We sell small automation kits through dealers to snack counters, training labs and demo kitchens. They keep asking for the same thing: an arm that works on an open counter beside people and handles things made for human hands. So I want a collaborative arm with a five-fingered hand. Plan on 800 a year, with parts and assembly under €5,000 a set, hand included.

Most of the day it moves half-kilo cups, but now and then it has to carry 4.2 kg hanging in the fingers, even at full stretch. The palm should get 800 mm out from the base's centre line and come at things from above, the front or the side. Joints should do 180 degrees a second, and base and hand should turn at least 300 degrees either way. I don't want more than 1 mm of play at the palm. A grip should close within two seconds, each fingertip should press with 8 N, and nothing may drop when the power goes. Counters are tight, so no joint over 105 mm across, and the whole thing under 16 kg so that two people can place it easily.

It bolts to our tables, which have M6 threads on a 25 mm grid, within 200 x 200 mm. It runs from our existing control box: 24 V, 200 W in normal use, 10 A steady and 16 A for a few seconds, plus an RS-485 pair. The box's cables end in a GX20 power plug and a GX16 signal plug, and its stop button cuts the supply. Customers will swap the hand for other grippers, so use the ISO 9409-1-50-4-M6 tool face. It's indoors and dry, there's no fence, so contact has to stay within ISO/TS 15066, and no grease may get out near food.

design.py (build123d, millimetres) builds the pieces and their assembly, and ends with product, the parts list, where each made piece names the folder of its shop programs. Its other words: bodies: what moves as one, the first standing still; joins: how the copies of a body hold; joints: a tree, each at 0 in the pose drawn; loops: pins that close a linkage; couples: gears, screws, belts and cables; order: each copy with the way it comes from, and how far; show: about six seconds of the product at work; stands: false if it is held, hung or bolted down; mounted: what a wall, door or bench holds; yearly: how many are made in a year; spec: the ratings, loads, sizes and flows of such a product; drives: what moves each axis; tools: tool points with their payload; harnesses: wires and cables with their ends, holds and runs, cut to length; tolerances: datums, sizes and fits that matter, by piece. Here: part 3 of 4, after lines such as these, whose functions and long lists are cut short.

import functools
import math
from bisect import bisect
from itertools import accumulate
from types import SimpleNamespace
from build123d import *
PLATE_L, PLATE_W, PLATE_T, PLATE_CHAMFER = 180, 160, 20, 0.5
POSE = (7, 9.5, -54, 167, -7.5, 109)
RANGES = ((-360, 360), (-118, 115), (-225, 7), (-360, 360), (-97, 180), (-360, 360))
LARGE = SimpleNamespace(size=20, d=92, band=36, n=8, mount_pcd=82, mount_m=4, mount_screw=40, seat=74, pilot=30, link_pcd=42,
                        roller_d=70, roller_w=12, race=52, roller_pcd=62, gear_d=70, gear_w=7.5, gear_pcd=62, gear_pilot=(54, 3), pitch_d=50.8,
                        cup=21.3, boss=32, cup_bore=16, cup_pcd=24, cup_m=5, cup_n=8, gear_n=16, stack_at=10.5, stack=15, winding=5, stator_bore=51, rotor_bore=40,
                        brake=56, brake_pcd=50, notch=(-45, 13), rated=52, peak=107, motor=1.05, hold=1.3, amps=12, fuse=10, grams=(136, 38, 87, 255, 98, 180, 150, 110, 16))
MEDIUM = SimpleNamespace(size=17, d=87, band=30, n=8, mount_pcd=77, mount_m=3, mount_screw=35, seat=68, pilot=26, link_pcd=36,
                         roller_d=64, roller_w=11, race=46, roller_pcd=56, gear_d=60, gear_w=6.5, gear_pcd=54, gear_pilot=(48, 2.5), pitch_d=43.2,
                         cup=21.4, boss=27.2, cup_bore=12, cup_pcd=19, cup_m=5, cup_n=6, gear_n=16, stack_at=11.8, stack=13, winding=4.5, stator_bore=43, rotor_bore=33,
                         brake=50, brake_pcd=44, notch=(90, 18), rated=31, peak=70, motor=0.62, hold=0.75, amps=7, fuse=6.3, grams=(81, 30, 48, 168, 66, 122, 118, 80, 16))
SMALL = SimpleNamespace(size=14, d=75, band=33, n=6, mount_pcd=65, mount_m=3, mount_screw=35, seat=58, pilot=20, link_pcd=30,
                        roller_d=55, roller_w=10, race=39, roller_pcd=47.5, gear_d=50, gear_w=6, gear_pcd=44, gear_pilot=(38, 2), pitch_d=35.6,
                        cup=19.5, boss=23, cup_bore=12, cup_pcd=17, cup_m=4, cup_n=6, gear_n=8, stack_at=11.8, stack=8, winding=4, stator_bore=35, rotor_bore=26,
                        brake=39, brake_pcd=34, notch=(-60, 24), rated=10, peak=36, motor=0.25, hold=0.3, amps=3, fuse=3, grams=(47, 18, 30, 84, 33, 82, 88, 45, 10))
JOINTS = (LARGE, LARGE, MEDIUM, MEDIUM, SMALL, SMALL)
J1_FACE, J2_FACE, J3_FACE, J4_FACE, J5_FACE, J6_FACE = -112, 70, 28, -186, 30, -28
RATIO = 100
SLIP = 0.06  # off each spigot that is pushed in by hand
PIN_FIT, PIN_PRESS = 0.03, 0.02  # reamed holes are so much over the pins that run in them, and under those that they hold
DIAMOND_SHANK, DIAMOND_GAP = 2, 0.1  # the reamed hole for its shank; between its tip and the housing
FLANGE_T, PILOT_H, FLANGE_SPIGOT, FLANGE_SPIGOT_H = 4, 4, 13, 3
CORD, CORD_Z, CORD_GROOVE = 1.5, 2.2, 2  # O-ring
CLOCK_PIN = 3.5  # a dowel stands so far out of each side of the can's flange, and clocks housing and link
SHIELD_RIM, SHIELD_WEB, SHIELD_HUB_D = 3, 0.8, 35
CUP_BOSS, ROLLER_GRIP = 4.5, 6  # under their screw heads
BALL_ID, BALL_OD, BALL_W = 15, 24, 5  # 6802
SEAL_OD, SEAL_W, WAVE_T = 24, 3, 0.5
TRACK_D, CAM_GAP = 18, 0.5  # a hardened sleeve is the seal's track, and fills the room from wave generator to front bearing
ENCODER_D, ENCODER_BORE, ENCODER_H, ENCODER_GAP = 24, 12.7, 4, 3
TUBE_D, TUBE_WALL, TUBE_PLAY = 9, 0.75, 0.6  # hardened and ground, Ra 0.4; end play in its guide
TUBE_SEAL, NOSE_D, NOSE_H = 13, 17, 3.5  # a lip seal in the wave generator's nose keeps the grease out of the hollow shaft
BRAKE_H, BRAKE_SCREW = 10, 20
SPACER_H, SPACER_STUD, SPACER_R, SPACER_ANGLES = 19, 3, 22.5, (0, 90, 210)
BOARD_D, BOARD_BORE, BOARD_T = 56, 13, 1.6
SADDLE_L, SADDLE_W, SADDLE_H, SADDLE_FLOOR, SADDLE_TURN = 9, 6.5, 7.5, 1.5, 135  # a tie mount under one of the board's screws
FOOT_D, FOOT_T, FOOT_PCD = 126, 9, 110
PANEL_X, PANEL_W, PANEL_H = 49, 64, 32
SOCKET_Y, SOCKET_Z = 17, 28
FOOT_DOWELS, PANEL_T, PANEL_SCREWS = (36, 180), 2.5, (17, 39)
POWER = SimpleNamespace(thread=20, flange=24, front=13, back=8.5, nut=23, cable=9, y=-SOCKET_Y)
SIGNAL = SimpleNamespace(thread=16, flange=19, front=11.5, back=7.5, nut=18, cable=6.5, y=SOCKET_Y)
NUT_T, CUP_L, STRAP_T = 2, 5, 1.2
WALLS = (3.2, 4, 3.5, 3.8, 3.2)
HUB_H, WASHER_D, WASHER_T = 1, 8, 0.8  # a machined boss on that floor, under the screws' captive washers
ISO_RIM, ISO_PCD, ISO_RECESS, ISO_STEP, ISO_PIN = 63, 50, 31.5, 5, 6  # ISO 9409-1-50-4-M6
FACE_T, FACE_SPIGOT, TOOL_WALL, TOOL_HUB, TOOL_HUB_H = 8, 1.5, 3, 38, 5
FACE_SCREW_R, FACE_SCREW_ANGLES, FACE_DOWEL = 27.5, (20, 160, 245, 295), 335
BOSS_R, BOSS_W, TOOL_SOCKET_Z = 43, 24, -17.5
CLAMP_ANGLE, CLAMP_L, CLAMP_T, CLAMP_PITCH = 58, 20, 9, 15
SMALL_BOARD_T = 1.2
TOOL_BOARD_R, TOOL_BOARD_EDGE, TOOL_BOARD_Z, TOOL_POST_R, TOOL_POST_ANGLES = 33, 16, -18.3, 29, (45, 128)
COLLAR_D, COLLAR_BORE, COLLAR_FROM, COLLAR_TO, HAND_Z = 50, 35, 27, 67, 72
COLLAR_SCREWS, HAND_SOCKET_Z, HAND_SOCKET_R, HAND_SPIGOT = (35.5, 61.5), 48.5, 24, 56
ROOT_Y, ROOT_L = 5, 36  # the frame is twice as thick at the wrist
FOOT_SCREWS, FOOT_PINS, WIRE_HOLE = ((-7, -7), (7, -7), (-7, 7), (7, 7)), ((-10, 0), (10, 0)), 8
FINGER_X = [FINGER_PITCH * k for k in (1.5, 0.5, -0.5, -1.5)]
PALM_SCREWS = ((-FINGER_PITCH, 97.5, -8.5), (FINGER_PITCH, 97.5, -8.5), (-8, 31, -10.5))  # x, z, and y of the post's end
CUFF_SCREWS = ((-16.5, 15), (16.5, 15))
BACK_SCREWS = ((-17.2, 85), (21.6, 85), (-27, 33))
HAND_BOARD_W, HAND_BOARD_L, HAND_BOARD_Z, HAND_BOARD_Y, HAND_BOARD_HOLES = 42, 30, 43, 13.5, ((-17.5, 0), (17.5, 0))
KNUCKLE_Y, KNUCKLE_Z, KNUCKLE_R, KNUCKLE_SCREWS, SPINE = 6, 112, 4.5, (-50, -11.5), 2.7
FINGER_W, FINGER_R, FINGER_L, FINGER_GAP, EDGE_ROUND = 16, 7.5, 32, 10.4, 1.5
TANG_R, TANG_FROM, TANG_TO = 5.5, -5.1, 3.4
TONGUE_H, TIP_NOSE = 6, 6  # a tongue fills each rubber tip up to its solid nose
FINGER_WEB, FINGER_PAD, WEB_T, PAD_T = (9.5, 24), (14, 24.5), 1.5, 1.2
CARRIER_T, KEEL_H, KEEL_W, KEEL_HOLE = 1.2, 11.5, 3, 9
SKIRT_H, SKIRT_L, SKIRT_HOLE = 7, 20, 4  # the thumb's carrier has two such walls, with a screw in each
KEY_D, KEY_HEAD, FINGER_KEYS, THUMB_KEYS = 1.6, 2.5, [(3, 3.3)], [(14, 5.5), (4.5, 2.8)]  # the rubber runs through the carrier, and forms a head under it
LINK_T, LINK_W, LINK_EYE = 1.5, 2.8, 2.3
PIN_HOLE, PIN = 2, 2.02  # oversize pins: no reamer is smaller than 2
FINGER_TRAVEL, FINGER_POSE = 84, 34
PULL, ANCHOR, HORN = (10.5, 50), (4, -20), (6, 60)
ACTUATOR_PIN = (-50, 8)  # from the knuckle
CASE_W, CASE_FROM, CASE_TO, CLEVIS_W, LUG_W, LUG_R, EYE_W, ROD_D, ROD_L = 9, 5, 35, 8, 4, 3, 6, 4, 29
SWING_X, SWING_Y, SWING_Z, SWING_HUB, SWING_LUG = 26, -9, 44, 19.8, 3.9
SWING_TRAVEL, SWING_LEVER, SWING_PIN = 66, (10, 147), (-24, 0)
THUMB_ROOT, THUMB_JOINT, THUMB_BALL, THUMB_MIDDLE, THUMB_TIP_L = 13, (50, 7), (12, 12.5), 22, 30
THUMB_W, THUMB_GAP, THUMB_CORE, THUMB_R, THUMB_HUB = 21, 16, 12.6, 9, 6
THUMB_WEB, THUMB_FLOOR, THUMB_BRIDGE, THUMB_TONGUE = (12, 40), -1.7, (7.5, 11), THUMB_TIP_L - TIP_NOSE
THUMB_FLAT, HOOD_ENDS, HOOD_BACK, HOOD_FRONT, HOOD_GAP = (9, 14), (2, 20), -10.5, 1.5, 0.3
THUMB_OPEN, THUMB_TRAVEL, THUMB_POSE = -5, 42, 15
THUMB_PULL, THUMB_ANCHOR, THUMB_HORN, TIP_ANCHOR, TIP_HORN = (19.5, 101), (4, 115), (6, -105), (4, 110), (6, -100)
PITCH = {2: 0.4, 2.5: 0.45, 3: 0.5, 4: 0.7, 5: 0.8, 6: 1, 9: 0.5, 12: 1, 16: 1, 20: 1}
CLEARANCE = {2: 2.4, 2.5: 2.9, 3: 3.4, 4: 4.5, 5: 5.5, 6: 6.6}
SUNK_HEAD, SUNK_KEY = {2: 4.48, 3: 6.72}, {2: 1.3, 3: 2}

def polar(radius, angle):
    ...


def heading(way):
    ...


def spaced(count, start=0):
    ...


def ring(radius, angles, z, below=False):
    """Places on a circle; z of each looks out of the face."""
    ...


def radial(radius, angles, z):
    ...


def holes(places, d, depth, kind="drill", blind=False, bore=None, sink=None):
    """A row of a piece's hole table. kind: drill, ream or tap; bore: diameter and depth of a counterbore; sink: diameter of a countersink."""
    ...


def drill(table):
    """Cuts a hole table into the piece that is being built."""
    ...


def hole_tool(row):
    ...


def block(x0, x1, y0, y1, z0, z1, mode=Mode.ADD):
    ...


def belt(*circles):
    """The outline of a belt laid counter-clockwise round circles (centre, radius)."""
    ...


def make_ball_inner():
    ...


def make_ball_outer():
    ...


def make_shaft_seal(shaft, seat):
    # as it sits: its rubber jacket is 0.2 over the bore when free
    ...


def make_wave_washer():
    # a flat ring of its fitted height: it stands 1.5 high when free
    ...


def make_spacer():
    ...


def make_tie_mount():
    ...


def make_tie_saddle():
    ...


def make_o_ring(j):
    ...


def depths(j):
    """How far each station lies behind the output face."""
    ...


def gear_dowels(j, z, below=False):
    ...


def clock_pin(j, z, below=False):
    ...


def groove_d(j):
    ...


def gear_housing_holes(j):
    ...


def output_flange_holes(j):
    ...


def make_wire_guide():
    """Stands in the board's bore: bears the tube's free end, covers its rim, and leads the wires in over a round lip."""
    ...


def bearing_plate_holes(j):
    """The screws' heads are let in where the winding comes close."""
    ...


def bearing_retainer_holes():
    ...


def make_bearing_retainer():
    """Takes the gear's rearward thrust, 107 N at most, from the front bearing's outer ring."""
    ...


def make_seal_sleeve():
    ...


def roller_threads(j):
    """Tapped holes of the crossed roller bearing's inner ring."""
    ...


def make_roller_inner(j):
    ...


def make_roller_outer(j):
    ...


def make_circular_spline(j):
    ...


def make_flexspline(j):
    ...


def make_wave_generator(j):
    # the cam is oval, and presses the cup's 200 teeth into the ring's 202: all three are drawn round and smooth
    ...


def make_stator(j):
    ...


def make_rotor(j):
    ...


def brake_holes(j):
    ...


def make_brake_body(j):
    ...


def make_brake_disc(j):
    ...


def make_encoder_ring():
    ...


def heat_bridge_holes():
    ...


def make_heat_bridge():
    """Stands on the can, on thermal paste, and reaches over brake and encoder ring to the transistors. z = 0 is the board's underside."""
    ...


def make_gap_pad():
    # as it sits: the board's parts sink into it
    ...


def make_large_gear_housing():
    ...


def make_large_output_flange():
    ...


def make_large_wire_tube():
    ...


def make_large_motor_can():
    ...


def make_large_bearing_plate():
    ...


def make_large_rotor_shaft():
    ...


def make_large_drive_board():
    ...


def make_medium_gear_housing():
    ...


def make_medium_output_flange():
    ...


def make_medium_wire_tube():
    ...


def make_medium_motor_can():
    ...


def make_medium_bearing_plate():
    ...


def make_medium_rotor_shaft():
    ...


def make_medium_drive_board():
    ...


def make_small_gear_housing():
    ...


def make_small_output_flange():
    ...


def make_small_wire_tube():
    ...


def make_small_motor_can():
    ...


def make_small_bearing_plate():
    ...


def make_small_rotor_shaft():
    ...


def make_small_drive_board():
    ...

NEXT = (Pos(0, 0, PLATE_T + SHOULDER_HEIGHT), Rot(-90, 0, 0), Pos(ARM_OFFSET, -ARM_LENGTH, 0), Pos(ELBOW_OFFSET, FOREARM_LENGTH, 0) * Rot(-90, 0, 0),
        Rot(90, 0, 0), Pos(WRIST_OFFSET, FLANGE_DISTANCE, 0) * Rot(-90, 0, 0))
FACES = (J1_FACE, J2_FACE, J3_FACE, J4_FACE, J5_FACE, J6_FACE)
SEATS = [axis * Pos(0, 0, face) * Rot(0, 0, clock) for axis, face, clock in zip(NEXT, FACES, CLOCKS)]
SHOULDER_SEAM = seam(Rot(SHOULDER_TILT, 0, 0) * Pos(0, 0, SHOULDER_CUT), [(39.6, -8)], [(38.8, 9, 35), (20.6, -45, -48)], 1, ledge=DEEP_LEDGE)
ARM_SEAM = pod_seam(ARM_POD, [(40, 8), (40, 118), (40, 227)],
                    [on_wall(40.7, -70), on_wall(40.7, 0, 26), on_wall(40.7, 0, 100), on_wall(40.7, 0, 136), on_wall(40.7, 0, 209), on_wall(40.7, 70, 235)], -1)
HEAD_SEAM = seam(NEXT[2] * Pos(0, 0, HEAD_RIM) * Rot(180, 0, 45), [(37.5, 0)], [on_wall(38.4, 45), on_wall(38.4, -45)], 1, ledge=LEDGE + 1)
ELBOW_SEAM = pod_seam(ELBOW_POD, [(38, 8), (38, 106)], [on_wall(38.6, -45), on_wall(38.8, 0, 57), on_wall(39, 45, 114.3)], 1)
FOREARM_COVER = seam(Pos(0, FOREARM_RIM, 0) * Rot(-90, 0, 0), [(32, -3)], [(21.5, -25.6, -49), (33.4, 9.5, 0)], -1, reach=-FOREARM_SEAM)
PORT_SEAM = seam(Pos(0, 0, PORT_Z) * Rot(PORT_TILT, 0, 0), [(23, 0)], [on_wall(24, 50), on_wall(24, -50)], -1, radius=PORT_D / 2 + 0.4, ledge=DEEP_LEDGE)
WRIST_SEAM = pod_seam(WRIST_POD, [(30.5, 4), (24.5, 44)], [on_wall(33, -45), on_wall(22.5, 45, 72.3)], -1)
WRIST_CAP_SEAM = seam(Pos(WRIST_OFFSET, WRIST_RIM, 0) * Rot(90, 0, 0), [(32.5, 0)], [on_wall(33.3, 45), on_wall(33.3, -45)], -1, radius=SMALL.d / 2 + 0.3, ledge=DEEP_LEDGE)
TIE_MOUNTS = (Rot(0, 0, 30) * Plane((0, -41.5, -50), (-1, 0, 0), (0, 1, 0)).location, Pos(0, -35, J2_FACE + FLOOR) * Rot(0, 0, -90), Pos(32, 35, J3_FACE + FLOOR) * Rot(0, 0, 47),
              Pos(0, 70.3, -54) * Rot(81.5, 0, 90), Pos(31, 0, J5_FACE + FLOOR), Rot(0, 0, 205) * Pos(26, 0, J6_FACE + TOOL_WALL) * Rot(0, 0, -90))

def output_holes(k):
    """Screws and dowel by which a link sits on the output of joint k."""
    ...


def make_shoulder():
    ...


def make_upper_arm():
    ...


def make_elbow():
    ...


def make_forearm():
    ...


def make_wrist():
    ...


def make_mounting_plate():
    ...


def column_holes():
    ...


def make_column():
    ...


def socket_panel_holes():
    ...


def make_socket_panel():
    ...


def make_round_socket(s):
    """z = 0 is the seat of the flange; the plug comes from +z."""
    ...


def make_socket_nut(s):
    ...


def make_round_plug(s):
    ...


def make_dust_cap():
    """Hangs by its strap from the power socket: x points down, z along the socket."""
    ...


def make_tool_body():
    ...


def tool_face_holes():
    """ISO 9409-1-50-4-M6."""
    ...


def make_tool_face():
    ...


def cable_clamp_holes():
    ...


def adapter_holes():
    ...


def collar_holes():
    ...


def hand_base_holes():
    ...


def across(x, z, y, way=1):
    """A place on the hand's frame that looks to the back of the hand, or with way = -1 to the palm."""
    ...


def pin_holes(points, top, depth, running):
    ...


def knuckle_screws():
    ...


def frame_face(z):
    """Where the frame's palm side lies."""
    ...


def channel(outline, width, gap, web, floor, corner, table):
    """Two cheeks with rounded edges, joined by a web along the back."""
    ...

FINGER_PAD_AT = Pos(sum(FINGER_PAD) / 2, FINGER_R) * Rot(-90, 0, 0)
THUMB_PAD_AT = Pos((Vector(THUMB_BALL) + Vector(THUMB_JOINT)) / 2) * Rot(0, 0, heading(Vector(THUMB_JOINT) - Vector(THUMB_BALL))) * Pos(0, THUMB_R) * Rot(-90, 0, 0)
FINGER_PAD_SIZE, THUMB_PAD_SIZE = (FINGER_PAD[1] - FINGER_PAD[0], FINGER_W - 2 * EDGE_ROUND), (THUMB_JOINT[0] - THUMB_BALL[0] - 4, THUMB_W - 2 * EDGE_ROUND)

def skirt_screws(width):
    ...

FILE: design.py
def pad_keys(spots, depth):
    places = [Pos(u * x, v * y, CARRIER_T - depth) * Rot(180, 0, 0) for x, y in spots for u in (1, -1) for v in (1, -1)]
    return holes(places, KEY_D, depth, bore=(KEY_HEAD, depth / 2))


def finger_carrier_holes():
    return [pad_keys(FINGER_KEYS, 2 * CARRIER_T), holes([across(0, -KEEL_HOLE, KEEL_W / 2)], round(PIN + PIN_FIT, 2), KEEL_W, "ream")]


def make_finger_pad_carrier():
    """A shallow spigot centres it between the cheeks; the keel passes beside the link."""
    with BuildPart() as carrier:
        with BuildSketch(Plane.XY.offset(-KEEL_H)):
            RectangleRounded(*FINGER_PAD_SIZE, 2)
        extrude(amount=KEEL_H + CARRIER_T)
        for side in (1, -1):
            block(-20, 20, side * (FINGER_GAP - SLIP) / 2, side * 20, -KEEL_H, 0, Mode.SUBTRACT)
            block(-20, 20, side * KEEL_W / 2, side * 20, -KEEL_H, -CARRIER_T, Mode.SUBTRACT)
        drill(finger_carrier_holes())
    return carrier.part


def thumb_carrier_holes():
    return [pad_keys(THUMB_KEYS, CARRIER_T), holes(skirt_screws(THUMB_GAP - SLIP), 2, KEEL_W, "tap")]


def make_thumb_pad_carrier():
    """The actuator swings between its two skirts."""
    outer = (THUMB_GAP - SLIP) / 2
    with BuildPart() as carrier:
        with BuildSketch():
            RectangleRounded(*THUMB_PAD_SIZE, 2)
        extrude(amount=CARRIER_T)
        for side in (1, -1):
            block(-SKIRT_L / 2, SKIRT_L / 2, side * (outer - KEEL_W), side * outer, -SKIRT_H, 0)
        drill(thumb_carrier_holes())
    return carrier.part


def pad(size, keys):
    """Self-bonding liquid silicone, cured on its carrier."""
    with BuildPart() as rubber:
        with BuildSketch(Plane.XY.offset(CARRIER_T)):
            RectangleRounded(*size, 2)
        extrude(amount=PAD_T)
        fillet(rubber.edges().group_by(Axis.Z)[-1], 0.6)
        with Locations(*keys.places):
            add(hole_tool(keys))
    return rubber.part


def make_finger_pad():
    return pad(FINGER_PAD_SIZE, finger_carrier_holes()[0])


def make_thumb_pad():
    return pad(THUMB_PAD_SIZE, thumb_carrier_holes()[0])


# lengths of the crossed links, from the open hand
FINGER_LINK = round((Vector(FINGER_L, 0) + polar(*HORN) - polar(*ANCHOR)).length, 1)
THUMB_LINK = round(((Vector(THUMB_JOINT) + polar(*THUMB_HORN)).rotate(Axis.Z, THUMB_OPEN) - polar(*THUMB_ANCHOR)).length, 1)
TIP_LINK = round((Vector(THUMB_MIDDLE, 0) + polar(*TIP_HORN) - polar(*TIP_ANCHOR)).length, 1)


def crossed_link_holes(length):
    return [pin_holes([(0, 0), (length, 0)], LINK_T, LINK_T, True)]


def crossed_link(length):
    with BuildPart() as bar:
        with BuildSketch():
            Rectangle(length, LINK_W, align=(Align.MIN, Align.CENTER))
            with Locations((0, 0), (length, 0)):
                Circle(LINK_EYE)
        extrude(amount=LINK_T)
        drill(crossed_link_holes(length))
    return bar.part


def make_finger_link():
    return crossed_link(FINGER_LINK)


def make_thumb_link():
    return crossed_link(THUMB_LINK)


def make_tip_link():
    return crossed_link(TIP_LINK)


def thumb_base_holes():
    lever, top = polar(*SWING_LEVER), SWING_HUB / 2
    return [pin_holes([(0, 0)], THUMB_CORE / 2, THUMB_CORE, True), pin_holes([polar(*THUMB_ANCHOR), polar(*THUMB_PULL)], THUMB_CORE / 2, THUMB_CORE, False),
            holes([Pos(-THUMB_ROOT, top, 0) * Rot(-90, 0, 0)], 3 + PIN_FIT, SWING_HUB, "ream"), holes([Pos(lever.X - THUMB_ROOT, top, -lever.Y) * Rot(-90, 0, 0)], PIN_HOLE, SWING_HUB, "ream")]


def make_thumb_base():
    """The origin is the thumb's root; the swing axis lies along y behind it."""
    slot = EYE_W / 2 + 0.1
    with BuildPart() as base:
        with BuildSketch(Plane((-THUMB_ROOT, 0, 0), (1, 0, 0), (0, 1, 0))):
            add(belt(((0, 0), THUMB_CORE / 2), (polar(*SWING_LEVER), LUG_R)))
            Rectangle(THUMB_ROOT, THUMB_CORE, align=(Align.MIN, Align.CENTER))
        extrude(amount=SWING_HUB / 2, both=True)
        extrude(belt(((0, 0), THUMB_HUB), (polar(*THUMB_PULL), LUG_R)), THUMB_CORE / 2, both=True)
        block(-THUMB_ROOT, THUMB_ROOT, SWING_HUB / 2, 30, -slot, slot, Mode.SUBTRACT)
        with Locations(Pos(-THUMB_ROOT, 0, 0) * Rot(0, SWING_LEVER[1], 0)):
            block(4, 20, -slot, slot, -10, 10, Mode.SUBTRACT)
        drill(thumb_base_holes())
    return base.part


def thumb_segment_holes():
    cheek = (THUMB_W - THUMB_GAP) / 2
    return [pin_holes([(0, 0), THUMB_JOINT], THUMB_W / 2, THUMB_W, False), holes([Pos(Vector(THUMB_JOINT) + polar(*TIP_ANCHOR)) * Pos(0, 0, -THUMB_W / 2) * Rot(180, 0, 0)], PIN_HOLE, cheek, "ream"),
            holes([THUMB_PAD_AT * place for place in skirt_screws(THUMB_W)], CLEARANCE[2], cheek, sink=4.6)]


def make_thumb_segment():
    return channel(belt(((0, 0), THUMB_HUB + 0.5), (THUMB_JOINT, THUMB_R), (THUMB_BALL, THUMB_R)), THUMB_W, THUMB_GAP, THUMB_WEB, THUMB_FLOOR, 3.05, thumb_segment_holes())


def thumb_middle_holes():
    return [pin_holes([(0, 0), (THUMB_MIDDLE, 0)], THUMB_CORE / 2, THUMB_CORE, True), pin_holes([polar(*THUMB_HORN)], THUMB_CORE / 2, THUMB_CORE, False)]


def make_thumb_middle():
    belly = [((x, 0), THUMB_R - 0.5) for x in THUMB_FLAT]
    with BuildPart() as middle:
        extrude(belt(((0, 0), CASE_FROM - 0.5), (polar(*THUMB_HORN), LINK_EYE), *belly, ((THUMB_MIDDLE, 0), THUMB_HUB + 0.5), *belly[::-1]), THUMB_CORE / 2, both=True)
        block(-10, LUG_R + 1, -15, 15, -CLEVIS_W / 2 - 0.1, CLEVIS_W / 2 + 0.1, Mode.SUBTRACT)
        drill(thumb_middle_holes())
    return middle.part


def make_thumb_hood():
    """Closes the back and sides of the thumb between its two knuckles."""
    with BuildPart() as hood:
        with BuildSketch() as outline:
            with Locations((HOOD_ENDS[0], HOOD_BACK)):
                Rectangle(HOOD_ENDS[1] - HOOD_ENDS[0], HOOD_FRONT - HOOD_BACK, align=(Align.MIN, Align.MIN))
            Circle(THUMB_R + HOOD_GAP, mode=Mode.SUBTRACT)
            with Locations((THUMB_MIDDLE, 0)):
                Circle(THUMB_R - 0.5 + HOOD_GAP, mode=Mode.SUBTRACT)
            fillet(outline.vertices().group_by(Axis.Y)[0], 1)
        extrude(amount=THUMB_W / 2, both=True)
        block(-50, 50, 0.5 - THUMB_R, 50, -(THUMB_GAP + HOOD_GAP) / 2, (THUMB_GAP + HOOD_GAP) / 2, Mode.SUBTRACT)
    return hood.part


def thumb_fork_holes():
    return [pin_holes([(0, 0)], THUMB_W / 2, THUMB_W, False), holes([Pos(polar(*TIP_HORN)) * Pos(0, 0, -THUMB_W / 2) * Rot(180, 0, 0)], PIN_HOLE, (THUMB_W - THUMB_GAP) / 2, "ream")]


def make_thumb_fork():
    with BuildPart() as fork:
        with BuildSketch():
            Circle(THUMB_R - 0.5)
            Rectangle(THUMB_BRIDGE[1], 2 * THUMB_R - 1, align=(Align.MIN, Align.CENTER))
        extrude(amount=THUMB_W / 2, both=True)
        block(-10, THUMB_BRIDGE[0], -10, 10, -THUMB_GAP / 2, THUMB_CORE / 2 + 0.1, Mode.SUBTRACT)
        block(THUMB_BRIDGE[1], THUMB_TONGUE, -TONGUE_H / 2, TONGUE_H / 2, -THUMB_CORE / 2, THUMB_CORE / 2)
        drill(thumb_fork_holes())
    return fork.part


# ================================================================ where each copy stands, what holds it, and when it goes in
AXES = ("base turn", "shoulder", "elbow", "forearm roll", "wrist pitch", "tool roll")
LINKS = ("base", "shoulder link", "upper arm", "elbow link", "forearm", "wrist", "hand")
FINGERS = ("index", "middle", "ring", "little")
SIZES = {20: "Large", 17: "Medium", 14: "Small"}
FRAMES = list(accumulate((axis * Rot(0, 0, angle + 180 * (k == 0)) for k, (axis, angle) in enumerate(zip(NEXT, POSE))), lambda a, b: a * b, initial=Location()))
FLANGE = FRAMES[6]
HAND = FLANGE * Pos(0, 0, HAND_Z)

PLACES, BODIES = {}, {name: [] for name in LINKS}
JOINS, MOVES, LOOPS, COUPLES, DRIVES, ORDER = [], [], [], [], [], []


def point(frame, *at):
    return [round(v, 4) for v in (frame * Pos(Vector(*at))).position]


def way(frame, *along):
    return [round(v, 6) for v in (frame * Pos(Vector(*(along or (0, 0, 1))))).position - frame.position]

def put(piece, place, carrier):
    PLACES.setdefault(piece, []).append(place)
    BODIES.setdefault(carrier, []).append(f"{piece}-{len(PLACES[piece])}")
    return BODIES[carrier][-1]


def step(copies, frame, travel):
    """Copies come along z of the frame; a negative travel comes from below."""
    return {"put": [copies] if isinstance(copies, str) else copies, "from": way(frame, 0, 0, math.copysign(1, travel)), "travel": abs(travel)}


def group(name, first, *steps):
    ORDER.append({"group": name, "steps": [{"put": [first] if isinstance(first, str) else first}, *steps]})
    return "@" + name


def join(copy, other, how):
    JOINS.append([copy, other, how])
    return copy


def screws(m, length, frame, row, carrier, far=False, kind="Screw"):
    """Screws in a row of holes, their heads at its mouth or at its far end. Every screw that goes into metal is set with medium threadlocker."""
    seat = Pos(0, 0, -row.depth) * Rot(180, 0, 0) if far else Pos(0, 0, -row.bore[1] if row.bore else (SUNK_HEAD[m] - row.sink) / 2 if row.sink else 0)
    return [put(f"{'Sunk screw' if row.sink else kind} M{m}x{length}", frame * place * seat, carrier) for place in row.places]


def hinge(name, on, moves, frame, limits=None):
    MOVES.append({"name": name, "type": "hinge", "on": on, "moves": moves, "at": point(frame), "axis": way(frame), **({"range": limits} if limits else {})})


def loop(first, second, frame):
    LOOPS.append({"between": [first, second], "at": point(frame), "axis": way(frame)})


def fit_heat_bridge(board, on):
    bridge = put("Heat bridge", board, on)
    return [step(bridge, board, 20), step(screws(2, 16, board, heat_bridge_holes()[0], on), board, 20), step(join(put("Gap pad", board, on), bridge, "glue"), board, 10)]


def fit_cartridge(k):
    """Builds joint k on the bench; gives the steps that screw it into its link."""
    j, name, fixed, output = JOINTS[k], AXES[k], LINKS[k], LINKS[k + 1]
    z, size, spinning = depths(j), SIZES[j.size], name + " rotor"
    seat, face = FRAMES[k] * SEATS[k], FRAMES[k + 1] * Pos(0, 0, FACES[k])
    behind = lambda depth: seat * Pos(0, 0, -depth)
    own = lambda piece, carrier, place=seat: put(f"{size} {piece}", place, carrier)
    mounts, can_screws, roller_screws, *_ = gear_housing_holes(j)
    board, retainer = (behind(depth) * Rot(180, 0, 0) for depth in (z.board, z.collar))
    posts = [board * Pos(polar(SPACER_R, -angle)) * Pos(0, 0, BOARD_T) for angle in SPACER_ANGLES]

    shaft, housing, can, plate = own("rotor shaft", spinning), own("gear housing", fixed), own("motor can", fixed), own("bearing plate", fixed, behind(z.plate))
    rotor, stator = join(own("rotor", spinning), shaft, "glue"), join(own("stator", fixed), can, "glue")
    front, rear = ([join(put("Ball bearing inner ring", behind(depth), spinning), shaft, "press"), put("Ball bearing outer ring", behind(depth), fixed)]
                   for depth in (z.collar, z.boss + BALL_W))
    generator, cup = join(own("wave generator", spinning), shaft, "glue"), own("flexspline", output, face)
    inner, flange = own("roller inner ring", output, face), own("output flange", output, face)

    sealed = group(f"{name} bearing plate", plate, step(join(put("Shaft seal", behind(z.plate), fixed), plate, "press"), seat, 5),
                   step([join(put(kind, seat * place, fixed), plate, "press") for kind, place in zip(("Dowel 3x8", f"{size} diamond pin"), gear_dowels(j, -z.plate - SHIELD_RIM))], seat, 5),
                   step(front, seat, -10), step(put("Bearing retainer", retainer, fixed), retainer, 5), step(screws(2, 6, retainer, bearing_retainer_holes()[0], fixed), retainer, 10),
                   step(join(put("Seal sleeve", behind(z.collar - BALL_W), spinning), shaft, "glue"), seat, 8))
    cam = group(f"{name} wave generator", generator, step(join(put("Tube seal", behind(z.gear - NOSE_H), spinning), generator, "press"), seat, 5))
    runner = group(f"{name} shaft", shaft, step(rotor, seat, 40), step(rear, seat, -30), step(sealed, seat, 20), step(cam, seat, 10))
    bearing = group(f"{name} output bearing", [inner, own("roller outer ring", fixed)],
                    step(join(put("Dowel 3x12", face * ring(j.link_pcd / 2, [360 / j.n], -FLANGE_T - 4)[0], output), inner, "press"), seat, 8), step(cup, seat, -10),
                    step([put(f"Screw M{j.cup_m}x10", face * place, output) for place in ring(j.cup_pcd / 2, spaced(j.cup_n), -z.roller - CUP_BOSS, True)], seat, -40))
    wound = group(f"{name} stator", can, step(stator, seat, 60), step(join(put("Dowel 3x12", seat * clock_pin(j, -j.band - CLOCK_PIN)[0], fixed), can, "press"), seat, 12))
    tubed = group(f"{name} flange", flange, step(join(own("wire tube", output, face), flange, "glue"), seat, -12),
                  {"put": [own("O-ring", output, face * Pos(0, 0, -CORD_Z))], "in_place": "opened"})
    cooling = fit_heat_bridge(board, fixed) if j is LARGE else []
    cartridge = group(
        f"{name} cartridge", housing, step(bearing, seat, 50),
        step([put("Screw M3x12", seat * place * Pos(0, 0, ROLLER_GRIP), fixed) for place in roller_screws.places], seat, 25),
        step(own("circular spline", fixed), seat, -12), step(runner, seat, -15),
        step(screws(3, 16, behind(z.plate), bearing_plate_holes(j)[0], fixed), seat, -60),
        step(put("Wave washer", behind(z.boss + BALL_W), fixed), seat, -25), step(wound, seat, -75), step(screws(3, 25, seat, can_screws, fixed), seat, 40),
        step(tubed, seat, 105), step(screws(3, 8, face, output_flange_holes(j)[1], output), seat, 12),
        step([own("brake body", fixed, behind(z.rear)), own("brake disc", spinning, behind(z.rear))], seat, -25),
        step(screws(2, 10, behind(z.rear), brake_holes(j)[0], fixed), seat, -20),
        step(join(put("Encoder ring", behind(z.board - ENCODER_GAP), spinning), shaft, "glue"), seat, -10),
        step([put("Spacer", seat * place, fixed) for place in ring(SPACER_R, SPACER_ANGLES, -z.rear, True)], seat, -20), *cooling,
        step(put("Wire guide", board, fixed), board, 10), step(own("drive board", fixed, board), board, 10),
        step(put("Tie saddle", posts[1] * Rot(0, 0, SADDLE_TURN), fixed), board, 10),
        step([*(put("Screw M2.5x6", place, fixed) for place in posts[::2]), put("Screw M2.5x8", posts[1] * Pos(0, 0, SADDLE_FLOOR), fixed)], board, 16))

    hinge(name, fixed, output, face, [limit - POSE[k] for limit in RANGES[k]])
    hinge(spinning, fixed, spinning, behind(z.stack))
    COUPLES.append({"follows": spinning, "drive": name, "ratio": -RATIO, "between": [generator, cup], "unit": True})
    DRIVES.append({"joint": name, "by": [stator, rotor], "rated": j.rated, "peak": j.peak, "speed": 180, "brake": True})
    return [step(cartridge, seat, 115), step(screws(j.mount_m, j.mount_screw, seat, mounts, fixed), seat, 50)]


def fit_link(k, piece):
    """Screws a link onto the output of joint k."""
    frame, carrier, depth = FRAMES[k + 1], LINKS[k + 1], {0: 170, 1: 50, 3: 85}.get(k, 20)
    length, kind = (18, "Washer screw") if k < len(WALLS) else (16, "Screw")
    ORDER.extend([step(put(piece, frame, carrier), frame, 30), step(screws(4, length, frame, output_holes(k)[0], carrier, far=True, kind=kind), frame, depth)])
    mount, path = put("Tie mount", frame * TIE_MOUNTS[k], carrier), {0: [(-20, 35, 0), (0, 0, 120)], 3: [(0, -8, 1), (0, 0, 50), (0, 40, 0)]}.get(k, [(0, 0, 40)])
    ORDER.append({"put": [join(mount, piece + "-1", "glue")], "path": [way(frame, *move) for move in path]})


def socket_place(s):
    return Pos(PANEL_X - PANEL_T, s.y, PLATE_T + SOCKET_Z) * Rot(0, 90, 0)


def fit_base():
    foot, outward = Pos(0, 0, PLATE_T), socket_place(POWER)
    plate = put("Mounting plate", Location(), "base")
    dowels = [join(put("Dowel 6x12", place, "base"), plate, "press") for place in ring(FOOT_PCD / 2, FOOT_DOWELS, PLATE_T - 8)]
    column, kinds = put("Column", foot, "base"), (("Power", POWER), ("Signal", SIGNAL))
    panel = group("socket panel", put("Socket panel", foot, "base"), step([put(f"{name} socket", socket_place(s), "base") for name, s in kinds], outward, -30),
                  step([put(f"{name} socket nut", socket_place(s) * Pos(0, 0, PANEL_T), "base") for name, s in kinds], outward, 15))
    pedestal = group("pedestal", column, *fit_cartridge(0), step(panel, outward, 30), step(screws(3, 8, foot, socket_panel_holes()[0], "base"), outward, 25))
    ORDER.extend([{"put": [plate]}, step(dowels, foot, 15), step(pedestal, foot, 20), step(screws(5, 14, foot, column_holes()[1], "base"), foot, 20),
                  step(put("Dust cap", outward * Pos(0, 0, PANEL_T + NUT_T), "base"), outward, 60), step([put(f"{name} plug", socket_place(s), "base") for name, s in kinds], outward, 60)])


CLAMP = FLANGE * radial(BOSS_R, [CLAMP_ANGLE], J6_FACE + CLAMP_L / 2)[0]
HAND_SOCKET = FLANGE * radial(HAND_SOCKET_R, [90], HAND_SOCKET_Z)[0]
TOOL_SOCKET = FLANGE * radial(BOSS_R, [270], TOOL_SOCKET_Z)[0]


def fit_tool():
    fit_link(5, "Tool body")
    face = put("Tool face", FLANGE, "hand")
    ORDER.extend([
        step(put("Tool board", FLANGE * Pos(0, 0, TOOL_BOARD_Z), "hand"), FLANGE, 20),
        step([put("Screw M2x6", FLANGE * place, "hand") for place in ring(TOOL_POST_R, TOOL_POST_ANGLES, TOOL_BOARD_Z + SMALL_BOARD_T)], FLANGE, 20),
        step(put("Tool socket", TOOL_SOCKET, "hand"), TOOL_SOCKET, 15),
        step(join(put("Dowel 3x8", FLANGE * ring(FACE_SCREW_R, [FACE_DOWEL], -FACE_T - FACE_SPIGOT - 5)[0], "hand"), "Tool body-1", "press"), FLANGE, 10),
        step(face, FLANGE, 10), step(screws(3, 12, FLANGE, tool_face_holes()[2], "hand"), FLANGE, 20),
        step(join(put("Dowel 6x12", FLANGE * Pos(0, ISO_PCD / 2, -6), "hand"), face, "press"), FLANGE, 10),  # m6 in the standard's H7 hole, a tap fit
        step(put("Adapter", FLANGE, "hand"), FLANGE, 15), step(screws(6, 14, FLANGE, adapter_holes()[0], "hand"), FLANGE, 50)])


def fit_covers():
    for k, casting, covers in ((1, "Shoulder", [("Shoulder cap", SHOULDER_SEAM)]), (2, "Upper arm", [("Arm cover", ARM_SEAM), ("Head cap", HEAD_SEAM)]),
                               (3, "Elbow", [("Elbow cover", ELBOW_SEAM)]), (4, "Forearm", [("Forearm cover", FOREARM_COVER), ("Port cap", PORT_SEAM)]),
                               (5, "Wrist", [("Wrist cover", WRIST_SEAM), ("Wrist cap", WRIST_CAP_SEAM)])):
        ORDER.extend(step(join(put(piece, FRAMES[k], LINKS[k]), casting + "-1", "snap"), FRAMES[k] * edge.at, 20) for piece, edge in covers)


def lying(at, toward):
    """A piece that lies from one pin toward another."""
    return Pos(at) * Rot(0, 0, heading(Vector(toward) - Vector(at)))


def linked(anchor, length, pivot, horn):
    """Where a link from the anchor holds the horn of a piece that turns about the pivot, and that piece's place."""
    radius, angle = horn
    span = (anchor - pivot).length
    opening = math.degrees(math.acos((span ** 2 + radius ** 2 - length ** 2) / (2 * span * radius)))
    direction = heading(anchor - pivot) - math.copysign(opening, angle)
    return pivot + polar(radius, direction), Pos(pivot) * Rot(0, 0, direction - angle)


def pin(length, frame, at, holder, carrier, start=None):
    """A hardened pin pressed into the holder, in the middle of its width unless it starts elsewhere."""
    return join(put(f"Hardened pin {PIN}x{length}", frame * Pos(at) * Pos(0, 0, -length / 2 if start is None else start), carrier), holder, "press")


def fit_actuator(name, frame, rear, eye, on, pulls, lengths, piece="Actuator case"):
    """Pins an actuator between two bodies; lengths are from pin to pin at the ends of the travel."""
    case, now = frame * lying(rear, eye), (Vector(eye) - Vector(rear)).length
    pair = [put(piece, case, f"{name} actuator"), put("Actuator rod", case * Pos(now, 0, 0), f"{name} rod")]
    hinge(f"{name} actuator", on, f"{name} actuator", case)
    MOVES.append({"name": name, "type": "slide", "on": f"{name} actuator", "moves": f"{name} rod", "at": point(case, CASE_TO, 0), "axis": way(case, -1, 0, 0),
                  "range": sorted(round(now - length, 2) for length in lengths)})
    loop(f"{name} rod", pulls, frame * Pos(eye))
    DRIVES.append({"joint": name, "by": pair, "rated": 120, "peak": 160, "speed": 15})
    return pair


def padded(piece, place, on):
    """A pad on its carrier, as it leaves the mould."""
    carrier = put(piece + " carrier", place, on)
    return group(f"{on} pad", carrier, {"put": [join(put(piece, place, on), carrier, "overmould")], "in_place": "poured"})


def build_finger(name, x):
    frame, first, tip, bar = HAND * Plane((x, KNUCKLE_Y, KNUCKLE_Z), (0, 0, 1), (1, 0, 0)).location, f"{name} finger", f"{name} tip", f"{name} link"
    turn, anchor, knee, pull = frame * Rot(0, 0, FINGER_POSE), polar(*ANCHOR), polar(FINGER_L, FINGER_POSE), lambda angle: polar(PULL[0], PULL[1] + angle)
    horn, curl = linked(anchor, FINGER_LINK, knee, HORN)
    core_piece, tip_piece = ("Little finger core", "Little fingertip") if name == "little" else ("Finger core", "Fingertip")
    knuckle, segment, core = put("Knuckle", frame, "hand"), put("Finger segment", turn, first), put(core_piece, frame * curl, tip)
    hinge(f"{name} knuckle", "hand", first, frame)
    hinge(tip, first, tip, frame * curl)
    hinge(bar, "hand", bar, frame * Pos(anchor) * Pos(0, 0, TANG_TO + LINK_T / 2))
    loop(bar, tip, frame * Pos(horn) * Pos(0, 0, TANG_TO + LINK_T / 2))
    actuator = fit_actuator(name, frame, ACTUATOR_PIN, pull(FINGER_POSE), "hand", first, [(pull(a) - Vector(ACTUATOR_PIN)).length for a in (0, FINGER_TRAVEL)])
    back, along = turn * Rot(90, 0, 0), frame * curl * Rot(0, 90, 0)
    pinned = group(f"{name} core", core, step(pin(10, frame, horn, core, tip), frame, 12))
    return group(
        first, knuckle, step(pin(10, frame, anchor, knuckle, "hand"), frame, 12), step(put("Finger link", frame * lying(anchor, horn) * Pos(0, 0, TANG_TO + 0.1), bar), frame, 5),
        step(pinned, frame, -12), step(segment, back, 25), step([pin(16, frame, at, segment, first) for at in ((0, 0), knee)], frame, 20),
        step(actuator, frame * Rot(90, 0, 0), -12), step([pin(8, frame, ACTUATOR_PIN, knuckle, "hand"), pin(16, frame, pull(FINGER_POSE), segment, first)], frame, 20),
        step(join(put(tip_piece, frame * curl, tip), core, "glue"), along, 35),
        step(padded("Finger pad", turn * FINGER_PAD_AT, first), back, -12), step(pin(16, turn, (FINGER_PAD_AT * Pos(0, 0, -KEEL_HOLE)).position, segment, first), frame, 20))


THUMB = HAND * Plane((SWING_X, SWING_Y - THUMB_ROOT, SWING_Z), (0, -1, 0), (-1, 0, 0)).location


def build_thumb():
    angle, side = THUMB_OPEN + THUMB_POSE, THUMB_CORE / 2 + 0.1
    turn, knee_at, pull, anchor = THUMB * Rot(0, 0, angle), lambda a: Vector(THUMB_JOINT).rotate(Axis.Z, a), polar(*THUMB_PULL), polar(*THUMB_ANCHOR)
    knee = knee_at(angle)
    horn, bend = linked(anchor, THUMB_LINK, knee, THUMB_HORN)
    end, tip_anchor = (bend * Pos(THUMB_MIDDLE, 0, 0)).position, knee + polar(TIP_ANCHOR[0], TIP_ANCHOR[1] + angle)
    tip_horn, curl = linked(tip_anchor, TIP_LINK, end, TIP_HORN)
    base, segment = put("Thumb base", THUMB, "thumb base"), put("Thumb segment", turn, "thumb")
    middle, fork = put("Thumb middle", THUMB * bend, "thumb middle"), put("Thumb fork", THUMB * curl, "thumb tip")
    hinge("thumb base", "hand", "thumb base", HAND * Pos(SWING_X, SWING_Y, SWING_Z))
    hinge("thumb root", "thumb base", "thumb", THUMB)
    hinge("thumb middle", "thumb", "thumb middle", THUMB * bend)
    hinge("thumb tip", "thumb middle", "thumb tip", THUMB * curl)
    for bar, on, pulls, start, finish, z in (("thumb link", "thumb base", "thumb middle", anchor, horn, side + LINK_T / 2), ("tip link", "thumb", "thumb tip", tip_anchor, tip_horn, -side - LINK_T / 2)):
        hinge(bar, on, bar, THUMB * Pos(start) * Pos(0, 0, z))
        loop(bar, pulls, THUMB * Pos(finish) * Pos(0, 0, z))
    actuator = fit_actuator("thumb bend", THUMB, knee, pull, "thumb", "thumb base", [(knee_at(THUMB_OPEN + a) - pull).length for a in (0, THUMB_TRAVEL)], "Thumb actuator case")
    back, along, flush, cheek = turn * Rot(90, 0, 0), THUMB * curl * Rot(0, 90, 0), side + LINK_T - 14, -side - 4
    return group(
        "thumb", base, step(pin(14, THUMB, anchor, base, "thumb base", flush), THUMB, 16), step(actuator, back, -25), step(pin(12, THUMB, pull, base, "thumb base"), THUMB, 16),
        step(middle, THUMB * bend * Rot(0, 90, 0), 15), step(put("Thumb link", THUMB * lying(anchor, horn) * Pos(0, 0, side), "thumb link"), THUMB, 5),
        step(pin(4, THUMB, horn, middle, "thumb middle", flush + 10), THUMB, 8), step(segment, back, 30), step([pin(20, THUMB, at, segment, "thumb") for at in ((0, 0), knee)], THUMB, 25),
        step(put("Tip link", THUMB * lying(tip_anchor, tip_horn) * Pos(0, 0, -side - LINK_T), "tip link"), back, -25), step(pin(4, THUMB, tip_anchor, segment, "thumb", cheek), THUMB, -8),
        step(fork, along, 20), step([pin(20, THUMB, end, fork, "thumb tip"), pin(4, THUMB, tip_horn, fork, "thumb tip", cheek)], THUMB, -25),
        step(join(put("Thumb tip", THUMB * curl, "thumb tip"), fork, "glue"), along, 20),
        step(join(put("Thumb hood", THUMB * bend, "thumb middle"), middle, "glue"), THUMB * bend * Rot(90, 0, 0), 20),
        step(padded("Thumb pad", turn * THUMB_PAD_AT, "thumb"), turn * THUMB_PAD_AT, 12),
        *(step(copy, turn * place, 10) for copy, place in zip(screws(2, 5, turn, thumb_segment_holes()[2], "thumb"), thumb_segment_holes()[2].places)))


HAND_BOARD = HAND * across(0, HAND_BOARD_Z, HAND_BOARD_Y)


def fit_hand():
    back, frame, axis = HAND * across(0, 0, 0), put("Palm frame", HAND, "hand"), Vector(SWING_X, SWING_Y)
    fingers, thumb = [build_finger(name, x) for name, x in zip(FINGERS, FINGER_X)], build_thumb()
    level, lever = HAND * Pos(0, 0, SWING_Z), lambda angle: axis + polar(SWING_LEVER[0], SWING_LEVER[1] - 90 + angle)
    actuator = fit_actuator("thumb swing", level, SWING_PIN, lever(0), "hand", "thumb base", [(lever(a) - Vector(SWING_PIN)).length for a in (0, SWING_TRAVEL)])
    tapping = lambda places: step([put(f"Tapping screw 2.2x{13 if z < ROOT_L else 9.5}", HAND * across(x, z, frame_face(z), -1), "hand") for x, z in places], back, -30)
    radial_screws = [step(copy, FLANGE * place, 15) for copy, place in zip(screws(3, 12, FLANGE, collar_holes()[0], "hand"), collar_holes()[0].places)]
    base = put("Hand base", FLANGE, "hand")
    dowelled = group("hand base", base, step([join(put("Dowel 3x8", FLANGE * Pos(x, y, COLLAR_TO), "hand"), base, "press") for x, y in FOOT_PINS], FLANGE, 10))
    hand = group(
        "hand", frame, *(step(finger, back, -40) for finger in fingers), step([put("Screw M2x6", HAND * place, "hand") for place in knuckle_screws()], back, 10),
        step(actuator, back, -30), step(pin(8, level, SWING_PIN, frame, "hand"), HAND, -25), step(thumb, back, -40),
        step([join(put("Hardened pin 3x28", level * Pos(axis) * Pos(0, 0, -14), "hand"), frame, "press"), pin(12, level, lever(0), "Thumb base-1", "thumb base")], HAND, -35),
        step(put("Hand board", HAND_BOARD, "hand"), back, 10), step([put("Screw M2x6", HAND_BOARD * Pos(x, y, SMALL_BOARD_T), "hand") for x, y in HAND_BOARD_HOLES], back, 10),
        step(dowelled, HAND, -10), step(screws(3, 12, FLANGE, hand_base_holes()[0], "hand", far=True), HAND, -25),
        step(put("Collar", FLANGE, "hand"), HAND, -20), *radial_screws[4:], step(put("Hand socket", HAND_SOCKET, "hand"), HAND_SOCKET, 15),
        step(put("Back shell", HAND, "hand"), back, 20), tapping(BACK_SCREWS), step(put("Cuff", HAND, "hand"), back, 20), tapping(CUFF_SCREWS),
        {"put": [put("Palm shell", HAND, "hand")], "path": [way(HAND, *move) for move in ((0, -20, 0), (1.5, -40, 8), (0, -45, 28), (0, -50, 0))]},  # over the thumb
        step([put("Screw M2x6", HAND * across(x, z, y - 1.5, -1), "hand") for x, z, y in PALM_SCREWS], back, -12))
    ORDER.extend([step(hand, FLANGE, 20), *radial_screws[:4],
                  step(join(put("Hand plug", HAND_SOCKET, "hand"), "Hand socket-1", "press"), HAND_SOCKET, 15),  # held by its own push-pull latch
                  step(put("Cable clamp", CLAMP, "hand"), CLAMP, 15), step(screws(3, 10, CLAMP, cable_clamp_holes()[0], "hand"), CLAMP, 15)])


fit_base()
for number, casting in enumerate(("Shoulder", "Upper arm", "Elbow", "Forearm", "Wrist")):
    fit_link(number, casting)
    ORDER.extend(fit_cartridge(number + 1))
fit_tool()
fit_covers()
fit_hand()


# ================================================================ what each piece is
ALLOY, STRONG_ALLOY, BARE, BLACK = "aluminium 6061-T6", "aluminium 7075-T6", "anodised aluminium", "black anodised"


def made(material, finish, *names):
    return {name: {"folder": name.lower().replace(" ", "_"), "material": material, "finish": finish} for name in names}


def unit(name, material, finish, grams, threads=()):
    return {"bought": name, "material": material, "finish": finish, "grams": grams, **({"threads": list(threads)} if threads else {})}


def thread(male, d, z0, z1, place=Location()):
    return {"male": male, "d": d, "pitch": PITCH[d], "from": point(place, 0, 0, z0), "to": point(place, 0, 0, z1)}


def cartridge_pieces(j):
    # Motors, output bearings and brakes are bought to the joint's sizes; those and their ratings are estimates from catalogue ones
    size, g = SIZES[j.size], j.grams
    gear = f"strain wave reducer, high-torque hollow cup set {j.size}, {RATIO} to 1, {j.rated} N m"
    motor = f"frameless motor {j.gear_d} x {j.stack}, wound for 3200 rpm at 24 V, {j.motor} N m at {j.amps} A, twice that for 10 s"
    roller = f"crossed roller bearing with bolt holes, {j.roller_d} x {j.roller_w}, sealed"
    brake = f"flat spring-applied brake {j.brake} x {BRAKE_H} with a floating disc, 24 V 5 W, {j.hold} N m"
    pin = f"diamond locating pin, head 3 x {j.gear_w - DIAMOND_GAP:.1f}, press-fit shank {DIAMOND_SHANK} x {SHIELD_RIM}, hardened and ground"
    return {**made(ALLOY, BARE, f"{size} gear housing"), **made(ALLOY, "aluminium", f"{size} motor can", f"{size} bearing plate", f"{size} output flange"),
            **made("alloy steel 42CrMo4", "steel", f"{size} rotor shaft"), **made("stainless steel 420", "stainless steel", f"{size} wire tube"), **made("FR4", "green", f"{size} drive board"),
            f"{size} circular spline": unit(gear, "ductile iron", "steel", g[0]), f"{size} flexspline": unit(gear, "alloy steel", "steel", g[1]),
            f"{size} wave generator": unit(gear, "bearing steel", "steel", g[2]), f"{size} diamond pin": {"bought": pin, "material": "bearing steel", "finish": "steel"},
            f"{size} stator": unit(motor, "electrical steel and copper", "copper", g[3]), f"{size} rotor": unit(motor, "steel and magnets", "nickel", g[4]),
            f"{size} brake body": unit(brake, "steel", "zinc steel", g[7]), f"{size} brake disc": unit(brake, "steel", "blackened steel", g[8]),
            f"{size} roller inner ring": unit(roller, "bearing steel", "steel", g[5], [thread(False, row.d, 0, -row.depth, place) for row in roller_threads(j) for place in row.places]),
            f"{size} roller outer ring": unit(roller, "bearing steel", "steel", g[6]), f"{size} O-ring": {"bought": f"ORING {groove_d(j)}x{CORD}"}}


def connector_pieces(name, s, amps, grams):
    socket = f"GX aviation connector, {s.thread} mm panel socket, 4 pins, {amps} A"
    return {f"{name} socket": unit(socket, "zinc alloy", "nickel", grams, [thread(True, s.thread, 0, s.front)]),
            f"{name} socket nut": unit(f"panel nut M{s.thread}x1", "brass", "nickel", grams / 10, [thread(False, s.thread, 0, NUT_T)]),
            f"{name} plug": unit(f"GX aviation plug GX{s.thread}-4, {amps} A", "zinc alloy", "nickel", 2 * grams, [thread(False, s.thread, PANEL_T + NUT_T + STRAP_T, s.front)])}


STANDARDS = {"Screw": "ISO4762", "Sunk screw": "ISO10642", "Tapping screw": "TAPPING", "Dowel": "ISO2338"}
ACTUATOR = "micro linear actuator with lead screw and force sensor, 14 mm stroke, 8 V, 15 mm/s unloaded, 120 N at 5 mm/s and 0.9 A"  # size and force are estimates
PIECES = {
    **made(ALLOY, BARE, "Mounting plate", "Column", "Socket panel", "Tool body", "Tool face", "Adapter", "Collar", "Hand base"),
    **made("aluminium A356", "white paint", "Shoulder", "Upper arm", "Elbow", "Forearm", "Wrist"),
    **made("PC-ABS", "white plastic", "Shoulder cap", "Arm cover", "Head cap", "Elbow cover", "Forearm cover", "Port cap", "Wrist cover", "Wrist cap", "Back shell"),
    **made("PC-ABS", "black plastic", "Palm shell", "Cuff"),
    **made("acetal (POM)", "white plastic", "Cable clamp", "Wire guide"),
    **made("FR4", "green", "Tool board", "Hand board"),
    **made(ALLOY, BLACK, "Palm frame", "Finger pad carrier", "Thumb pad carrier"),
    **made(STRONG_ALLOY, BLACK, "Knuckle", "Finger segment", "Finger core", "Thumb base"),
    **made(STRONG_ALLOY, BARE, "Thumb segment", "Thumb middle", "Thumb fork"),
    **made(ALLOY, BARE, "Thumb hood"),
    **made("stainless steel 304", "stainless steel", "Finger link", "Thumb link", "Tip link", "Bearing retainer"),
    **made("bearing steel 100Cr6", "steel", "Seal sleeve"),
    **made(ALLOY, "aluminium", "Heat bridge"),
    **made("silicone", "black rubber", "Fingertip", "Little fingertip", "Thumb tip", "Finger pad", "Thumb pad"),
    **cartridge_pieces(LARGE), **cartridge_pieces(MEDIUM), **cartridge_pieces(SMALL),
    **made(STRONG_ALLOY, BLACK, "Little finger core"),
    **connector_pieces("Power", POWER, 10, 19), **connector_pieces("Signal", SIGNAL, 5, 12),
    "Ball bearing inner ring": {"bought": "BEARING 6802"},
    "Ball bearing outer ring": {"bought": "BEARING 6802"},
    "Shaft seal": unit(f"shaft seal {TRACK_D} x {SEAL_OD} x {SEAL_W}", "rubber NBR", "black rubber", 1),
    "Tube seal": unit(f"shaft seal {TUBE_D} x {TUBE_SEAL} x {SEAL_W}", "rubber NBR", "black rubber", 0.5),
    "Wave washer": unit("wave washer 19.5 x 23.6 for bearings, 1.5 free", "spring steel", "blackened steel", 0.3),
    "Encoder ring": unit(f"magnet ring {ENCODER_BORE} x {ENCODER_D} x {ENCODER_H} for a multi-turn absolute encoder, on a steel hub", "steel", "dark grey", 7),
    "Spacer": unit(f"hexagon standoff M2.5x{SPACER_H}, male and female", "brass", "brass", 2.6, [thread(True, 2.5, 0, -SPACER_STUD), thread(False, 2.5, SPACER_H, SPACER_H - 6)]),
    "Gap pad": unit("thermal gap pad, putty-soft, adhesive on one side, 2 thick, 6 W/mK", "silicone", "grey rubber", 1.3),
    "Tie mount": unit("cable tie mount 12 x 12 for epoxy", "PA6", "white plastic", 0.3),
    "Tie saddle": unit(f"screw-down cable tie mount {SADDLE_L} x {SADDLE_W} with a locating peg, heat-stabilised", "PA6", "white plastic", 0.3),
    # tightened to 5.5 kN: eight hold 139 N m by friction at base and shoulder, and press the casting with 160 MPa
    "Washer screw M4x18": unit("socket cap screw M4x18, 12.9, with captive washer", "alloy steel", "blackened steel", 2.9, [thread(True, 4, 0, WASHER_T - 18)]),
    "Dust cap": unit("dust cap GX20 with strap", "rubber", "black rubber", 3),
    "Tool socket": unit("circular connector M12 A, 12 pins, screw-in, with leads, 30 V, 1.5 A", "brass", "nickel", 14, [thread(True, 12, 0, -8)]),
    "Hand socket": unit("push-pull panel socket M9, 4 pins, 5 A", "brass", "chrome", 5, [thread(True, 9, 0, -12)]),
    "Hand plug": unit("push-pull elbow plug, 4 pins, 5 A", "brass", "chrome", 12),
    "Actuator case": unit(ACTUATOR, "aluminium", "dark grey", 18),
    "Thumb actuator case": unit(ACTUATOR, "aluminium", "dark grey", 18),
    "Actuator rod": unit(ACTUATOR, "stainless steel", "stainless steel", 3),
    **{name: {"bought": f"hardened and ground dowel pin {name.split()[-1]}", "material": "bearing steel", "finish": "steel"} for name in PLACES if name.startswith("Hardened pin")},
    **{name: {"bought": f"{STANDARDS[kind]} {size}"} for name in PLACES for kind, _, size in [name.rpartition(" ")] if kind in STANDARDS},
}

if __name__ == "__main__":
    assembly = Compound(children=[
        *[place * piece for piece in [make_mounting_plate()] for place in PLACES["Mounting plate"]],  # Mounting plate
        *[place * piece for piece in [make_column()] for place in PLACES["Column"]],  # Column
        *[place * piece for piece in [make_socket_panel()] for place in PLACES["Socket panel"]],  # Socket panel
        *[place * piece for piece in [make_round_socket(POWER)] for place in PLACES["Power socket"]],  # Power socket
        *[place * piece for piece in [make_round_socket(SIGNAL)] for place in PLACES["Signal socket"]],  # Signal socket
        *[place * piece for piece in [make_socket_nut(POWER)] for place in PLACES["Power socket nut"]],  # Power socket nut
        *[place * piece for piece in [make_socket_nut(SIGNAL)] for place in PLACES["Signal socket nut"]],  # Signal socket nut
        *[place * piece for piece in [make_large_rotor_shaft()] for place in PLACES["Large rotor shaft"]],  # Large rotor shaft
        *[place * piece for piece in [make_large_gear_housing()] for place in PLACES["Large gear housing"]],  # Large gear housing
        *[place * piece for piece in [make_large_motor_can()] for place in PLACES["Large motor can"]],  # Large motor can
        *[place * piece for piece in [make_large_bearing_plate()] for place in PLACES["Large bearing plate"]],  # Large bearing plate
        *[place * piece for piece in [make_rotor(LARGE)] for place in PLACES["Large rotor"]],  # Large rotor
        *[place * piece for piece in [make_stator(LARGE)] for place in PLACES["Large stator"]],  # Large stator
        *[place * piece for piece in [make_ball_inner()] for place in PLACES["Ball bearing inner ring"]],  # Ball bearing inner ring
        *[place * piece for piece in [make_ball_outer()] for place in PLACES["Ball bearing outer ring"]],  # Ball bearing outer ring
        *[place * piece for piece in [make_wave_generator(LARGE)] for place in PLACES["Large wave generator"]],  # Large wave generator
        *[place * piece for piece in [make_flexspline(LARGE)] for place in PLACES["Large flexspline"]],  # Large flexspline
        *[place * piece for piece in [make_roller_inner(LARGE)] for place in PLACES["Large roller inner ring"]],  # Large roller inner ring
        *[place * piece for piece in [make_large_output_flange()] for place in PLACES["Large output flange"]],  # Large output flange
        *[place * piece for piece in [make_shaft_seal(TRACK_D, SEAL_OD)] for place in PLACES["Shaft seal"]],  # Shaft seal
        *[place * piece for piece in [make_seal_sleeve()] for place in PLACES["Seal sleeve"]],  # Seal sleeve
        *[place * piece for piece in [make_bearing_retainer()] for place in PLACES["Bearing retainer"]],  # Bearing retainer

        *[place * piece for piece in [make_heat_bridge()] for place in PLACES["Heat bridge"]],  # Heat bridge
        *[place * piece for piece in [make_gap_pad()] for place in PLACES["Gap pad"]],  # Gap pad
        *[place * piece for piece in [make_roller_outer(LARGE)] for place in PLACES["Large roller outer ring"]],  # Large roller outer ring
        *[place * piece for piece in [make_large_wire_tube()] for place in PLACES["Large wire tube"]],  # Large wire tube
        *[place * piece for piece in [make_o_ring(LARGE)] for place in PLACES["Large O-ring"]],  # Large O-ring
        *[place * piece for piece in [make_circular_spline(LARGE)] for place in PLACES["Large circular spline"]],  # Large circular spline
        *[place * piece for piece in [make_wave_washer()] for place in PLACES["Wave washer"]],  # Wave washer
        *[place * piece for piece in [make_brake_body(LARGE)] for place in PLACES["Large brake body"]],  # Large brake body
        *[place * piece for piece in [make_brake_disc(LARGE)] for place in PLACES["Large brake disc"]],  # Large brake disc
        *[place * piece for piece in [make_encoder_ring()] for place in PLACES["Encoder ring"]],  # Encoder ring
        *[place * piece for piece in [make_spacer()] for place in PLACES["Spacer"]],  # Spacer
        *[place * piece for piece in [make_large_drive_board()] for place in PLACES["Large drive board"]],  # Large drive board
        *[place * piece for piece in [make_medium_drive_board()] for place in PLACES["Medium drive board"]],  # Medium drive board
        *[place * piece for piece in [make_small_drive_board()] for place in PLACES["Small drive board"]],  # Small drive board
        *[place * piece for piece in [make_shaft_seal(TUBE_D, TUBE_SEAL)] for place in PLACES["Tube seal"]],  # Tube seal
        *[place * piece for piece in [make_wire_guide()] for place in PLACES["Wire guide"]],  # Wire guide
        *[place * piece for piece in [make_tie_saddle()] for place in PLACES["Tie saddle"]],  # Tie saddle
        *[place * piece for piece in [make_dust_cap()] for place in PLACES["Dust cap"]],  # Dust cap
        *[place * piece for piece in [make_round_plug(POWER)] for place in PLACES["Power plug"]],  # Power plug
        *[place * piece for piece in [make_round_plug(SIGNAL)] for place in PLACES["Signal plug"]],  # Signal plug
        *[place * piece for piece in [make_shoulder()] for place in PLACES["Shoulder"]],  # Shoulder
        *[place * piece for piece in [make_tie_mount()] for place in PLACES["Tie mount"]],  # Tie mount
        *[place * piece for piece in [make_upper_arm()] for place in PLACES["Upper arm"]],  # Upper arm
        *[place * piece for piece in [make_medium_rotor_shaft()] for place in PLACES["Medium rotor shaft"]],  # Medium rotor shaft
        *[place * piece for piece in [make_medium_gear_housing()] for place in PLACES["Medium gear housing"]],  # Medium gear housing
        *[place * piece for piece in [make_medium_motor_can()] for place in PLACES["Medium motor can"]],  # Medium motor can
        *[place * piece for piece in [make_medium_bearing_plate()] for place in PLACES["Medium bearing plate"]],  # Medium bearing plate
        *[place * piece for piece in [make_rotor(MEDIUM)] for place in PLACES["Medium rotor"]],  # Medium rotor
        *[place * piece for piece in [make_stator(MEDIUM)] for place in PLACES["Medium stator"]],  # Medium stator
        *[place * piece for piece in [make_wave_generator(MEDIUM)] for place in PLACES["Medium wave generator"]],  # Medium wave generator
        *[place * piece for piece in [make_flexspline(MEDIUM)] for place in PLACES["Medium flexspline"]],  # Medium flexspline
        *[place * piece for piece in [make_roller_inner(MEDIUM)] for place in PLACES["Medium roller inner ring"]],  # Medium roller inner ring
        *[place * piece for piece in [make_medium_output_flange()] for place in PLACES["Medium output flange"]],  # Medium output flange
        *[place * piece for piece in [make_roller_outer(MEDIUM)] for place in PLACES["Medium roller outer ring"]],  # Medium roller outer ring
        *[place * piece for piece in [make_medium_wire_tube()] for place in PLACES["Medium wire tube"]],  # Medium wire tube
        *[place * piece for piece in [make_o_ring(MEDIUM)] for place in PLACES["Medium O-ring"]],  # Medium O-ring
        *[place * piece for piece in [make_circular_spline(MEDIUM)] for place in PLACES["Medium circular spline"]],  # Medium circular spline
        *[place * piece for piece in [make_brake_body(MEDIUM)] for place in PLACES["Medium brake body"]],  # Medium brake body
        *[place * piece for piece in [make_brake_disc(MEDIUM)] for place in PLACES["Medium brake disc"]],  # Medium brake disc
        *[place * piece for piece in [make_elbow()] for place in PLACES["Elbow"]],  # Elbow
        *[place * piece for piece in [make_forearm()] for place in PLACES["Forearm"]],  # Forearm
        *[place * piece for piece in [make_small_rotor_shaft()] for place in PLACES["Small rotor shaft"]],  # Small rotor shaft
        *[place * piece for piece in [make_small_gear_housing()] for place in PLACES["Small gear housing"]],  # Small gear housing
        *[place * piece for piece in [make_small_motor_can()] for place in PLACES["Small motor can"]],  # Small motor can
        *[place * piece for piece in [make_small_bearing_plate()] for place in PLACES["Small bearing plate"]],  # Small bearing plate
        *[place * piece for piece in [make_rotor(SMALL)] for place in PLACES["Small rotor"]],  # Small rotor
        *[place * piece for piece in [make_stator(SMALL)] for place in PLACES["Small stator"]],  # Small stator
        *[place * piece for piece in [make_wave_generator(SMALL)] for place in PLACES["Small wave generator"]],  # Small wave generator
        *[place * piece for piece in [make_flexspline(SMALL)] for place in PLACES["Small flexspline"]],  # Small flexspline
        *[place * piece for piece in [make_roller_inner(SMALL)] for place in PLACES["Small roller inner ring"]],  # Small roller inner ring
        *[place * piece for piece in [make_small_output_flange()] for place in PLACES["Small output flange"]],  # Small output flange
        *[place * piece for piece in [make_roller_outer(SMALL)] for place in PLACES["Small roller outer ring"]],  # Small roller outer ring
        *[place * piece for piece in [make_small_wire_tube()] for place in PLACES["Small wire tube"]],  # Small wire tube
        *[place * piece for piece in [make_o_ring(SMALL)] for place in PLACES["Small O-ring"]],  # Small O-ring
        *[place * piece for piece in [make_circular_spline(SMALL)] for place in PLACES["Small circular spline"]],  # Small circular spline
        *[place * piece for piece in [make_brake_body(SMALL)] for place in PLACES["Small brake body"]],  # Small brake body
        *[place * piece for piece in [make_brake_disc(SMALL)] for place in PLACES["Small brake disc"]],  # Small brake disc
        *[place * piece for piece in [make_wrist()] for place in PLACES["Wrist"]],  # Wrist
        *[place * piece for piece in [make_tool_body()] for place in PLACES["Tool body"]],  # Tool body
        *[place * piece for piece in [make_tool_face()] for place in PLACES["Tool face"]],  # Tool face
